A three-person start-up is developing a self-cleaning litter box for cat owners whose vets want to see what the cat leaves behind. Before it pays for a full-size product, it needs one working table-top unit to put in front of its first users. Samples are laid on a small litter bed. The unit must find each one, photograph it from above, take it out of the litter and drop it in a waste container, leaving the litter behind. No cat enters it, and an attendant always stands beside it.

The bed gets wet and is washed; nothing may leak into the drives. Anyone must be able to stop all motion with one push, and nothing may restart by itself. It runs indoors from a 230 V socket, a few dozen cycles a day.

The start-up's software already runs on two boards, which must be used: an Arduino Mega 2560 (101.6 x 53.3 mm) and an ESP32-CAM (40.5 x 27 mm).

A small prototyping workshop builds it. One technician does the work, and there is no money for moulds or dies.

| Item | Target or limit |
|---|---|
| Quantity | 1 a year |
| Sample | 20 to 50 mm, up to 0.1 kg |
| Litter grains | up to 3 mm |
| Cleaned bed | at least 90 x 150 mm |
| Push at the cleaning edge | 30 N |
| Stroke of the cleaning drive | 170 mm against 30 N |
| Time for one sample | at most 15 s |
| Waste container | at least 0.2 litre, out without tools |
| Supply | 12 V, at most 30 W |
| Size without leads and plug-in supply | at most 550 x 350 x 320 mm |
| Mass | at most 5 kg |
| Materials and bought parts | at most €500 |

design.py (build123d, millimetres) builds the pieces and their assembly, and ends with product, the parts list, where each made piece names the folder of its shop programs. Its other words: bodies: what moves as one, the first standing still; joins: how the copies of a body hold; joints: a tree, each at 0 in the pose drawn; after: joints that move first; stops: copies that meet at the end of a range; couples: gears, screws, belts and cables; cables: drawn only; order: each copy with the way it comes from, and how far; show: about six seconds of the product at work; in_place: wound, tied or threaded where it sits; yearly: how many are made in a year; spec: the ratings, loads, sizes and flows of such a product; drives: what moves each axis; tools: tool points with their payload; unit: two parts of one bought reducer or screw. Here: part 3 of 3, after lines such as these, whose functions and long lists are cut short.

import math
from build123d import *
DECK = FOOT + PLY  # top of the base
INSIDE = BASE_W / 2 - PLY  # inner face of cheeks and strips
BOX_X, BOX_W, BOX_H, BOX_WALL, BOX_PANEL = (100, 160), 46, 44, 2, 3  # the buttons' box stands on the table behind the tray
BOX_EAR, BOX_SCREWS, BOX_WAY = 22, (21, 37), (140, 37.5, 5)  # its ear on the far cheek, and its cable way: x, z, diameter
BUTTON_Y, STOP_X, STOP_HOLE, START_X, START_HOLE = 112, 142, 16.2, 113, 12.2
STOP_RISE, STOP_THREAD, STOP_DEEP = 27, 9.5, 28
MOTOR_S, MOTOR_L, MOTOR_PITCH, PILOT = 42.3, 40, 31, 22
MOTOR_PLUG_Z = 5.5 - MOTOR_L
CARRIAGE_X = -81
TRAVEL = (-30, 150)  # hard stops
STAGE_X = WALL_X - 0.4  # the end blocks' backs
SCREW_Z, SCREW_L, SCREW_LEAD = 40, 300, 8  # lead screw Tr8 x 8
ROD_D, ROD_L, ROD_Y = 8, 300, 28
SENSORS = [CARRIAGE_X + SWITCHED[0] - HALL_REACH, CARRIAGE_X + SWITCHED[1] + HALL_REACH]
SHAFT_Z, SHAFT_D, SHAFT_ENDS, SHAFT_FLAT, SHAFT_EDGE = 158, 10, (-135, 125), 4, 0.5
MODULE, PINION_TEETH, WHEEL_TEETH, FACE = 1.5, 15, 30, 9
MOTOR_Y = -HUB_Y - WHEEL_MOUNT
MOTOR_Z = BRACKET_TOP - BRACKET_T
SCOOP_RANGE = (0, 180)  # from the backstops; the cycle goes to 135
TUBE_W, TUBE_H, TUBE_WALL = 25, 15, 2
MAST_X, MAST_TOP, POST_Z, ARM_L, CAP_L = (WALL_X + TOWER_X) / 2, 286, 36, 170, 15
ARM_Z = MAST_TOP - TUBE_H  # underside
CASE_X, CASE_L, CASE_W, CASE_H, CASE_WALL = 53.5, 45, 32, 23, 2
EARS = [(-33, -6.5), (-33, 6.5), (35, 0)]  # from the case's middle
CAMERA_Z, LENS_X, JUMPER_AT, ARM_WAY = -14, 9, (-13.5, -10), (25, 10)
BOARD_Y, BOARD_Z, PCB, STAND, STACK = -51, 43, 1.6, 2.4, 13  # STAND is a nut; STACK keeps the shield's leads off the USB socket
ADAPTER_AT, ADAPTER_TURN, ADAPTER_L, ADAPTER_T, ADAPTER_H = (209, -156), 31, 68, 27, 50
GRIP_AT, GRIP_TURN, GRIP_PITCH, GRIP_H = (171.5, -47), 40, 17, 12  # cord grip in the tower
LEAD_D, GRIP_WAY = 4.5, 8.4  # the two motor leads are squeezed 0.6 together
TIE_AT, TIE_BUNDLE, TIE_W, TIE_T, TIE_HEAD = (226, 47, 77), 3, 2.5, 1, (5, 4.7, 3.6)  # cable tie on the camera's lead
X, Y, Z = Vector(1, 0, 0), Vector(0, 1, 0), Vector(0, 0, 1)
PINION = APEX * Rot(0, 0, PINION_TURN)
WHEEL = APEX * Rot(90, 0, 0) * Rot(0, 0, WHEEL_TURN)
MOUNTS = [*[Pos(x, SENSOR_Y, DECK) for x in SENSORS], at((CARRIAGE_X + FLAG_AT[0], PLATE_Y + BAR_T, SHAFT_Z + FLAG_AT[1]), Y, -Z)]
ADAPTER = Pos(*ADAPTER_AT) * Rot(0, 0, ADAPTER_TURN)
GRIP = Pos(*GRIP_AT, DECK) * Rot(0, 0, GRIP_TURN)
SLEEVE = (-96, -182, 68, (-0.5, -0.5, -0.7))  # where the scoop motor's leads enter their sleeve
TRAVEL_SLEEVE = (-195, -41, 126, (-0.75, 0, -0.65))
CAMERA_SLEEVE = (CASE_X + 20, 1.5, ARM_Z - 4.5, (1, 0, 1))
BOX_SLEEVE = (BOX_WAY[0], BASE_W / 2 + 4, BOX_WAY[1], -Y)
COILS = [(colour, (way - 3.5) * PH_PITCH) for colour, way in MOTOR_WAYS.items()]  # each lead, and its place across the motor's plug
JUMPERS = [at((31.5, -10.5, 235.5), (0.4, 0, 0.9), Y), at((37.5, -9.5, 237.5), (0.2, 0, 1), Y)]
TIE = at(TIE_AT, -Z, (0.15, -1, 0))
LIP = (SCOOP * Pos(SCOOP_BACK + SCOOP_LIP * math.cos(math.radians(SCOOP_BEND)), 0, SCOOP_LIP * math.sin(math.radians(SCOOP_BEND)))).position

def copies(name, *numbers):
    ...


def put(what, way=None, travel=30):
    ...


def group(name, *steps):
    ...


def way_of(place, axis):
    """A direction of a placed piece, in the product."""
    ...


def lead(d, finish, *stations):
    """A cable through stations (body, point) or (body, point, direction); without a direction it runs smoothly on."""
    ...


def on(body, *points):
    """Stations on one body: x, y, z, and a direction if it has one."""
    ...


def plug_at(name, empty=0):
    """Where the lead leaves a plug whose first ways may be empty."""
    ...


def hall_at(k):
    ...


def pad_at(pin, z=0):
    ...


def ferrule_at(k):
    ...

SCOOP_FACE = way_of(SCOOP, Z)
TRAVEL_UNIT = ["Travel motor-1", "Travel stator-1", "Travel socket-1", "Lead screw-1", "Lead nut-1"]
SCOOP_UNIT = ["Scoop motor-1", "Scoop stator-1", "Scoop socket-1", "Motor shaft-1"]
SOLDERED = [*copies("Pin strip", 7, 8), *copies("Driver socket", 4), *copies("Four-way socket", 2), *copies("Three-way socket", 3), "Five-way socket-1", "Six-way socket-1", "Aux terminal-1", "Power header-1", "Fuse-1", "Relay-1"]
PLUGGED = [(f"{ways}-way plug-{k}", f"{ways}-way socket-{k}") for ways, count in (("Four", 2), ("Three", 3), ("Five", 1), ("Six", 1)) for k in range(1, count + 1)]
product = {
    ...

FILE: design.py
    "joins": [
        # Wood is glued with PVA; plastics, bushes, bearings, magnets and cross plate with epoxy, which also seals every seam in the tray with a fillet.
        *[[a, b, "glue"] for a, others in {
            "Foot sheet-1": [*copies("Side foot", 2), "Base-1"],
            "Base-1": [*copies("Cheek", 3), "Stop cheek-1", *copies("Strip", 2), "Motor wall-1", "Inner wall-1", "Tower wall-1"],
            "Motor wall-1": copies("Cheek", 2, 3),
            "Inner wall-1": ["Cheek-1", "Stop cheek-1"],
            "Tower wall-1": ["Cheek-1", "Stop cheek-1", *copies("Lid tape", 3)],
            "Tower lid-1": copies("Lid tape", 3),
            "Cheek-1": ["Long tape-1"], "Cheek-2": copies("Short tape", 2), "Strip-1": ["Long tape-1"],
            "Tray floor-1": [*copies("Tray side", 2), *copies("Tray end", 2), "Liner-1", *copies("Cleat", 2)],
            "Tray side-1": [*copies("Tray end", 2), "Liner-1", "Divider-1", "Ramp-1", "Bank-1", *copies("Tray tape", 2)],
            "Tray side-2": [*copies("Tray end", 2), "Liner-1", "Divider-1", "Ramp-1", "Bank-1", *copies("Liner tape", 4)],
            "Liner-1": [*copies("Tray end", 2), "Divider-1", "Ramp-1", "Bank-1", "Clamp pad-1"],
            "Cross plate-1": ["Divider-1", "Ramp-1"], "Drive plate-1": ["Shaft bearing outer-1"], "Idler plate-1": ["Shaft bearing outer-2"],
            "Carriage block-1": ["Magnet-1", *copies("Linear bush", 4)], "Flag-1": ["Magnet-2"], "Arm-1": ["End cap-1"]}.items() for b in others],
        *[[a, b, "press"] for a, others in {
            "Base-1": copies("Tee nut", 12), "Stop cheek-1": copies("Tee nut", 13, 14),
            "Motor block-1": copies("Guide rod", 2), "Cleat-1": ["Tray insert-1"], "Cleat-2": ["Tray insert-2"], "Post socket-1": copies("Post insert", 2),
            "Carriage block-1": copies("Carriage insert", 4), "Foot block-1": copies("Dowel", 2), "Foot block-2": copies("Dowel", 3, 4),
            "Motor bracket-1": copies("Bracket insert", 4), "Flag-1": ["Flag insert-1"],
            "Lead screw-1": ["End bearing inner-1"], "Scoop shaft-1": copies("Shaft bearing inner", 2),
            "Driver-1": copies("Driver socket", 2), "Driver-2": copies("Driver socket", 3, 4),
            "Travel socket-1": ["Motor plug-1"], "Scoop socket-1": ["Motor plug-2"], "Power plug-1": ["Power header-1"]}.items() for b in others],
        *[[plug, socket, "press"] for plug, socket in PLUGGED],
        ["Bin-1", "Liner-1", "rests"],
        ["USB socket-1", "Controller-1", "solder"],  # as the controller is sold
        *[[part, "Shield-1", "solder"] for part in copies("Pin strip", 6) + SOLDERED],
    ],
    "joints": [
        {"name": "travel", "type": "slide", "on": "frame", "moves": "carriage", "at": [CARRIAGE_X, -ROD_Y, SCREW_Z], "axis": [1, 0, 0], "range": list(TRAVEL), "after": {"scoop": 90}},
        {"name": "scoop", "type": "hinge", "on": "carriage", "moves": "scoop", "at": [CARRIAGE_X, 0, SHAFT_Z], "axis": [0, -1, 0], "range": list(SCOOP_RANGE)},
        {"name": "pinion", "type": "hinge", "on": "carriage", "moves": "pinion", "at": [CARRIAGE_X, MOTOR_Y, MOTOR_Z], "axis": [0, 0, 1]},
        {"name": "lead screw", "type": "hinge", "on": "frame", "moves": "lead screw", "at": [-STAGE_X, 0, SCREW_Z], "axis": [1, 0, 0]},
        {"name": "stop", "type": "slide", "on": "frame", "moves": "stop button", "at": [STOP_X, BUTTON_Y, BOX_H], "axis": [0, 0, -1], "range": [0, 4]},
        {"name": "start", "type": "slide", "on": "frame", "moves": "start button", "at": [START_X, BUTTON_Y, BOX_H], "axis": [0, 0, -1], "range": [0, 1.5]},
    ],
    "stops": [
        {"joint": "travel", "at": TRAVEL[0], "between": ["Carriage block-1", "Motor block-1"]},
        {"joint": "travel", "at": TRAVEL[1], "between": ["Carriage block-1", "Bearing block-1"]},
        *[{"joint": "scoop", "at": SCOOP_RANGE[0], "between": ["Scoop-1", stop]} for stop in copies("Backstop", 2)],
    ],
    "couples": [
        {"follows": "lead screw", "drive": "travel", "ratio": -360 / SCREW_LEAD, "between": ["Lead screw-1", "Lead nut-1"], "unit": True},
        {"follows": "pinion", "drive": "scoop", "ratio": -WHEEL_TEETH / PINION_TEETH, "between": ["Pinion-1", "Bevel wheel-1"]},
    ],
    "drives": [
        {"joint": "travel", "by": ["Travel motor-1", "Lead screw-1"], "rated": 45, "peak": 90, "speed": 30, "brake": False},
        {"joint": "scoop", "by": ["Scoop motor-1", "Motor shaft-1"], "rated": 0.4, "peak": 0.8, "speed": 90, "brake": False},
    ],
    "tools": [{"on": "Scoop-1", "at": [round(v, 1) for v in LIP], "payload_kg": 0.1}],

    # Rails
    #   12 V, 3 A: adapter, twin lead, power plug, resettable fuse; a diode passes 0.1 A of it to the controller's VIN.
    #   Motor rail, 12 V, 1.3 A: from the fuse by the five-way plug and the buttons' lead through the closed contact of the stop switch, then through one pole of the relay to both drivers.
    #     The relay's coil is fed from behind the stop switch too: by the start button and a diode, or by the relay's own second pole.
    #     The stop cuts both drives and drops the relay, and nothing moves again until the start button (the same lead) is pressed. The controller reads the rail on A0 and that button on D21, through dividers.
    #   5 V, 1 A: converter on the shield, for the camera, the drivers' logic and the Hall switches.
    # Loads
    #   Scoop motor, 1.4 A rms a phase, halved at standstill: driver 1 (step D2, direction D3, enable D4), four-way plug 1, the sleeved loop. The driver loses 1.3 W, standing 0.3.
    #   Travel motor, 0.65 A rms, at which the screw stalls at 90 N: driver 2 (step D5, direction D6, enable D7), four-way plug 2, the sleeved lead on the base.
    #   Both four-way plugs carry black, green, red and blue on ways 1 to 4, so that each coil lies on one bridge of its driver.
    #   The drivers share one serial line (D14, D15), which sets their currents and reads their load: a stall stops the cycle and backs the carriage off.
    #   Hall switches: D18 (home, travel -1), D19 (end, travel 105) and D20 (flag, scoop 0), three-way plugs.
    #   Camera: the lead in the mast, on a six-way plug that fits no motor's socket: way 3 to GND, 4 to 5V, 5 (D16) to IO15, 6 (D17) to IO14.
    #   There are no brakes, encoders or fans; the drivers are switched off between cycles.
    # Homing: the carriage backs to the home switch, which is free at every angle that the cycle gives the scoop; there the scoop comes down until its flag trips.
    # The cycle starts only while the camera sees nothing move over the tray, and stops when something does.
    "cables": [
        lead(LEAD_D, "black rubber", *on("carriage", SLEEVE, (-108, -191, 43), (-100, -217, 27)),
             *on("frame", (-40, -287, 4, (1, -0.6, -0.1)), (0, -297, 2.5), (41, -285, 2.5), (80, -235, 2.5), (89, -184, 8), (99, -142, 22), (116, -112, 36), (134, -90, 41), (151, -68, 31),
                 (*GRIP_AT, DECK + GRIP_WAY * 3 / 4, way_of(GRIP, X)), (192, -28, 21), (216, -8, 28), (233, 3, 56, Z), (*plug_at("scoop"), -X))),
        *[lead(1.3, f"{colour} plastic", *on("carriage", (CARRIAGE_X + way, MOTOR_Y - MOTOR_S / 2 - 8.5, MOTOR_Z + MOTOR_PLUG_Z, -Y), (SLEEVE[0] + 0.8 * k - 1.2, *SLEEVE[1:])))
          for k, (colour, way) in enumerate(COILS)],
        *[lead(1.3, f"{colour} plastic", *on("frame", (-STAGE_X + MOTOR_PLUG_Z, -way, SCREW_Z + MOTOR_S / 2 + 8.5, Z), (-177, -14 - k, 106), (-180, -36 - k, 127 + 0.7 * k), (TRAVEL_SLEEVE[0], TRAVEL_SLEEVE[1] + 1.2 - 0.8 * k, *TRAVEL_SLEEVE[2:])))
          for k, (colour, way) in enumerate(COILS)],
        lead(LEAD_D, "black rubber", *on("frame", TRAVEL_SLEEVE, (-212, -42, 101), (-225, -42, 72), (-222, -46, 36), (-196, -60, 16), (-158, -66, 14.5, X), (-134, -64, 14.5), (-100, -57, 14.5, X), (100, -57, 14.5, X),
                                      (130, -63, 14.5), (148, -66.5, 14.5), (*GRIP_AT, DECK + GRIP_WAY / 4, way_of(GRIP, X)), (196, -24, 14.5), (218, -6, 22), (231, 3, 44, Z), (*plug_at("travel"), -X))),
        *[lead(1, f"{colour} plastic", *on("frame", (*pad_at(pin, PCB), (0, 0.5, 1)), (CAMERA_SLEEVE[0], CAMERA_SLEEVE[1] + 0.6 * k - 0.9, *CAMERA_SLEEVE[2:])))
          for k, (colour, pin) in enumerate((("red", "5V"), ("black", "GND"), ("green", "IO15"), ("blue", "IO14")))],
        lead(3, "black rubber", *on("frame", CAMERA_SLEEVE, (CASE_X + ARM_WAY[0], 2, ARM_Z + 1, (1, 0.3, 0.8)), (CASE_X + EARS[-1][0] + 2, 5.5, ARM_Z + 8), (125, 2, ARM_Z + 8), (MAST_X - 11, 0, ARM_Z + TUBE_H / 2 + 1, X),
                                    (MAST_X + 1, 0, ARM_Z + TUBE_H / 2 - 11, -Z), (MAST_X, 0, 200, -Z), (MAST_X, 0, 32, -Z), (MAST_X + 14, 0, 18, X), (198, 12, 20), (212, 24, 34), (222, 20, 58), (236, 28, 68), (246, 38, 73), (240, 48, 75),
                                    (*TIE_AT, way_of(TIE, Y)), (*plug_at("camera", 2), -X))),
        lead(2, "black rubber", *on("frame", (*hall_at(0), Y), (SENSORS[0] + 6, 50, 16), (SENSORS[0] + 30, 68, 13, X), (156, 68, 13, X), (174, 58, 13), (192, 40, 14), (214, 34, 24), (226, 28, 52, Z), (*plug_at("home"), -X))),
        lead(2, "orange plastic", *on("frame", (*hall_at(1), Y), (SENSORS[1] + 6, 48, 17), (SENSORS[1] + 30, 65, 13, X), (154, 65, 13, X), (172, 54, 16), (192, 41, 19), (218, 40, 28), (230, 37, 54, Z), (*plug_at("end"), -X))),
        lead(2, "black rubber", *on("carriage", (*hall_at(2), -X), *[(*(MOUNTS[2] * Pos(0, y, z)).position, way) for y, z, way in ((16, 6.5, -Y), (9, 1, X), (-9, 1, X))], (-74, 108, 108), (-73, 111, 70, -Z), (-74, 135, 22)),
             *on("frame", (-20, 195, 1.2, (1, 0.3, 0)), (30, 185, 1.2), (52, 135, 4), (60, 100, 27), (69, 84, 35), (86, 73, 24), (112, 71, 13, X), (157, 71, 13, X), (173, 61, 15), (187, 41, 16.5), (208, 26, 24), (224, 17, 48, Z), (*plug_at("flag"), -X))),
        *[lead(1.3, "red plastic", *on("frame", (STOP_X + 4.4, BUTTON_Y + b * 6.65, BOX_H - STOP_DEEP - 6, (0, -0.7, -1)), (STOP_X + 3 + b, BUTTON_Y - 14, 6.5 - b), (STOP_X + 1 + b, BUTTON_Y - 16, 24, Z), (BOX_SLEEVE[0] + 0.8, BOX_SLEEVE[1], BOX_SLEEVE[2] + 0.7 * b, -Y))) for b in (-1, 1)],
        *[lead(1.3, "green plastic", *on("frame", (START_X + 2.5 * b, BUTTON_Y, BOX_H - 23, -Z), (START_X + 7 + b, BUTTON_Y - 7, 14 + b), (STOP_X - 10, BUTTON_Y - 15, 25 + b), (BOX_SLEEVE[0] - 0.8, BOX_SLEEVE[1], BOX_SLEEVE[2] + 0.7 * b, -Y))) for b in (-1, 1)],
        lead(3.5, "black rubber", *on("frame", BOX_SLEEVE, (BOX_WAY[0], INSIDE, BOX_WAY[1], -Y), (146, 70, 33), (157, 63, 28), (173, 51, 25), (189, 36, 24), (205, 8, 31), (222, -20, 40), (231, -32, 57, Z), (*plug_at("buttons"), -X))),
        lead(2, "blue plastic", *on("frame", (*pad_at("U0"), (-0.6, -0.6, -1)), (CASE_X - 7, 4, ARM_Z - 17.5), (CASE_X - 13, -5, ARM_Z - 17.5), (CASE_X + JUMPER_AT[0] - 1, JUMPER_AT[1], ARM_Z - CASE_H), (*JUMPERS[0].position, -way_of(JUMPERS[0], Z)))),
        lead(1.5, "orange plastic", *on("frame", (*pad_at("IO0"), (-0.6, 0, -1)), (CASE_X + 1, 8, ARM_Z - 19), (CASE_X - 9.5, -6, ARM_Z - 18), (CASE_X + JUMPER_AT[0] + 0.8, JUMPER_AT[1], ARM_Z - CASE_H), (*JUMPERS[1].position, -way_of(JUMPERS[1], Z)))),
        lead(2.4, "black rubber", *on("frame", (*(ADAPTER * Pos(ADAPTER_L / 2 + 14, 0, ADAPTER_H / 2)).position, way_of(ADAPTER, X)), (276, -130, 16), (297, -136, 5), (310, -152, 1.3), (322, -176, 1.3), (323, -198, 1.3), (305, -198, 1.3), (280, -192, 1.3), (254, -191, 1.3), (234, -213, 1.3),
                                      (208, -248, 1.3), (190, -273, 1.3), (162, -287, 1.3), (138, -278, 1.3), (122, -261, 1.3), (113, -212, 1.3), (117, -178, 1.3), (115, -138, 10), (121, -108, 26), (138, -99, 46), (155, -102, 39), (162, -120, 22), (163, -145, 12), (170, -176, 4),
                                      (187, -203, 1.3), (208, -213, 1.3), (222, -196, 1.3), (234, -170, 1.3), (250, -149, 6), (271, -140, 8), (295, -141, 11), (309, -135, 12), (303, -120, 12), (280, -106, 8), (240, -95, 8), (208, -90, 16), (184, -92, 16), (160, -103, 12), (143, -117, 12),
                                      (149, -131, 15), (171, -117, 18), (202, -113, 36), (222, -105, 50), (228, -91, 54), (*ferrule_at(1), Y))),
        lead(1.6, "black rubber", *on("frame", (222, -105, 50), (226, -92, 50), (219, -83, 51.5), (*ferrule_at(3), (-0.3, 1, -0.3)))),
    ],
    "order": [
        put("Foot sheet-1"), put(copies("Side foot", 2), -Y), group("deck", put("Base-1"), put(copies("Tee nut", 12), -Z)), put("@deck", Z),
        put(["Motor wall-1", "Inner wall-1"], Z), put(["Cheek-1", "Cheek-2"], -Y), group("far cheek", put("Stop cheek-1"), put(copies("Tee nut", 13, 14), -Y)), put("@far cheek", Y), put("Cheek-3", Y),
        put("Strip-1", -Y), put("Strip-2", Y), put(["Long tape-1", *copies("Short tape", 2)], -Y),
        group("buttons", put("Button box-1"), put(["Stop switch-1", "Stop button-1"], Z), put(["Start switch-1", "Start button-1"], Z), put(["Stop nut-1", "Start nut-1"], -Z, 50), put("Stop contacts-1", -Z, 50)),
        put("@buttons", Y), put(copies("Box washer", 2), Y), put(copies("Box screw", 2), Y),
        *[group(f"sensor {k}", put(f"Sensor mount-{k}"), put(f"Hall switch-{k}", way), put(copies("Sensor screw", 2 * k - 1, 2 * k), way)) for k, way in ((1, Z), (2, Z), (3, Y))],
        put("@sensor 1", Z, 110), put("@sensor 2", Z, 110), put(copies("Deck washer", 5, 8), Z), put(copies("Deck screw", 5, 8), Z),
        group("socket", put("Post socket-1"), put(copies("Post insert", 2), Y)), put("@socket", Z, 110), put(copies("Deck washer", 9, 10), Z), put(copies("Deck screw", 9, 10), Z),
        put("Cord grip-1", Z, 110), put(copies("Grip washer", 2), Z), put(copies("Grip screw", 2), Z),
        group("slide", put("Carriage block-1"), put(copies("Linear bush", 2), -X), put(copies("Linear bush", 3, 4), X), put(copies("Carriage insert", 4), Z), put("Magnet-1", -Z)),
        group("stage", put(TRAVEL_UNIT), put("Motor block-1", X, 320), put(copies("Travel motor screw", 4), X), put("@slide", X, 270), put(copies("Nut screw", 4), X, 60), put(copies("Guide rod", 2), X, 320),
              put(["End bearing outer-1", "End bearing inner-1"], X), put("Bearing block-1", X, 70)),
        put("@stage", Z, 110), put(copies("Deck washer", 4), Z), put(copies("Deck screw", 4), Z), put("Motor plug-1", Z),
        *[group(f"foot {k}", put(f"Foot block-{k}"), put(copies("Dowel", 2 * k - 1, 2 * k), Z)) for k in (1, 2)],
        group("beam", put("Crossmember-1"), put("@foot 1", -Z), put("@foot 2", -Z), put(copies("Foot screw", 4), -Z)),
        group("scoop drive", put("Motor bracket-1"), put(copies("Bracket insert", 4), Y), put(SCOOP_UNIT, -Z, 80), put(copies("Scoop motor screw", 4), Z), put("Pinion-1", Z), put("Pinion screw-1", way_of(PINION, X))),
        group("idler side", put("Idler plate-1"), put(["Shaft bearing outer-2", "Shaft bearing inner-2"], Y), put("@sensor 3", Y), put(copies("Mount washer", 2), Y), put(copies("Mount screw", 2), Y)),
        group("drive side", put("Drive plate-1"), put(["Shaft bearing outer-1", "Shaft bearing inner-1"], -Y)),
        group("flag", put("Flag-1"), put("Magnet-2", -Y), put("Flag insert-1", SCOOP_FACE)),
        group("gantry", put("Scoop shaft-1"), put("@drive side", -Y, 40), put("Shim-1", -Y), put("Bevel wheel-1", -Y), put("Wheel screw-1", way_of(WHEEL, X)),
              put("@scoop drive", -Z, 100), put(copies("Bracket screw", 4), Y), put("@idler side", Y, 50), put("Shim-2", Y, 40), put("Collar-1", Y, 40), put("Collar screw-1", SCOOP_FACE),
              put("@flag", Y), put("Flag screw-1", SCOOP_FACE), put("@beam", -Z, 40), put(copies("Plate screw", 4), -Z)),
        put("@gantry", Z, 120), put(copies("Carriage screw", 4), Z), put("Motor plug-2", -Y),
        *[group(f"cleat {k}", put(f"Cleat-{k}"), put(f"Tray insert-{k}", -Y)) for k in (1, 2)],
        group("tray", put("Tray floor-1"), put("@cleat 1", -Z), put("@cleat 2", -Z), put("Liner-1", Z), put("Tray side-1", -Y), put("Tray side-2", Y), put(copies("Tray end", 2), Z, 40), put("Divider-1", Z, 40),
              put(copies("Tray tape", 2), -Y), put(copies("Liner tape", 4), -Y, 10), put("Cross plate-1", Z, 40), put(["Ramp-1", "Bank-1", "Clamp pad-1"], Z, 80)),
        {"put": ["@tray"], "path": [[0, 0, 42], [330, 0, 0]]}, put(copies("Tray screw", 2), -Y), {"put": ["Bin-1"], "path": [[0, 0, 30], [-100, 0, 0]]},
        {"put": copies("Backstop", 2), "path": [[-25, 0, 0], [0, 0, 80]]}, put(copies("Backstop washer", 2), -X), put(copies("Backstop screw", 2), -X),
        put("Scoop-1", SCOOP_FACE), put(copies("Scoop washer", 4), SCOOP_FACE), put(copies("Scoop screw", 4), SCOOP_FACE),
        group("shield", put("Shield-1"), put(copies("Pin strip", 6), -X), put(SOLDERED, X), put(["Driver-1", "Heat sink-1"], X), put(["Driver-2", "Heat sink-2"], X)),
        group("boards", put("Tower wall-1"), put(copies("Board screw", 4), -X), put(copies("Wall nut", 4), X), put(["Controller-1", "USB socket-1"], X), put(copies("Stack spacer", 4), X), put("@shield", X), put(copies("Board nut", 4), X)),
        put("@boards", Z, 110), put([plug for plug, _ in PLUGGED], X), group("supply", put("Power plug-1"), put("Plus ferrule-1", -Y), put("Minus ferrule-1", -Y), put(copies("Terminal screw", 2), X)), put("@supply", -Y, 9),
        put("Tower lid-1", Z), put(copies("Lid tape", 3), Z), put("Post-1", Z, 80), put(copies("Post screw", 2), Y, 80),
        group("camera", put("Camera case-1"), put("Camera-1", Z), put("Camera lid-1", Z)),
        group("boom", put("Corner-1"), put("Arm-1", -X), put("Corner screw-1", Y), put("End cap-1", -X), put("@camera", -Z), put(copies("Case screw", 3), -Z)),
        put("@boom", Z), put("Corner screw-2", Y), put(["Serial jumper-1", "Boot jumper-1"], -Y), {"put": ["Cable tie-1"], "in_place": "tied"}, put(["Adapter-1", *copies("Adapter pin", 2)], Z, 60),
    ],
    "show": [
        {"move": {"travel": 102}, "seconds": 1.4},  # sweep to the ramp, the scoop on its backstops
        {"move": {"travel": 95, "scoop": 6}, "seconds": 0.15},  # push the sample up the ramp, while the carriage backs off to make room
        {"move": {"travel": 89, "scoop": 15}, "seconds": 0.2},
        {"move": {"travel": 85, "scoop": 25}, "seconds": 0.2},
        {"move": {"travel": 84, "scoop": 35}, "seconds": 0.2},  # the lip comes in under it
        {"move": {"travel": 79, "scoop": 45}, "seconds": 0.2},
        {"move": {"travel": 76, "scoop": 62}, "seconds": 0.35},  # it lies in the bend, under the camera
        {"move": {"travel": 40}, "seconds": 0.6},
        {"move": {"scoop": 135}, "seconds": 0.8},  # the scoop's back slopes 54 degrees, and the sample slides down it into the bin
        {"move": {"scoop": 135}, "seconds": 0.5},  # wait until it has gone
        {"move": {"scoop": 62}, "seconds": 0.8},
        {"move": {"travel": 0}, "seconds": 0.6},
        {"move": {"scoop": 0}, "seconds": 0.7},
    ],
    "spec": {
        "size": [None, None, MAST_TOP],
        "grams": 3500,
        "volts": 12, "watts": 30,
        "work": [{"drive": "lead screw", "by": "motor", "out": "travel", "travel": 170, "newtons": 30, "rated": 200}],
        "loads": [{"on": "Scoop-1", "newtons": newtons, "way": way, "at": [round(v, 1) for v in LIP]} for newtons, way in ((1, [0, 0, -1]), (30, [-1, 0, 0]))],
    },
}
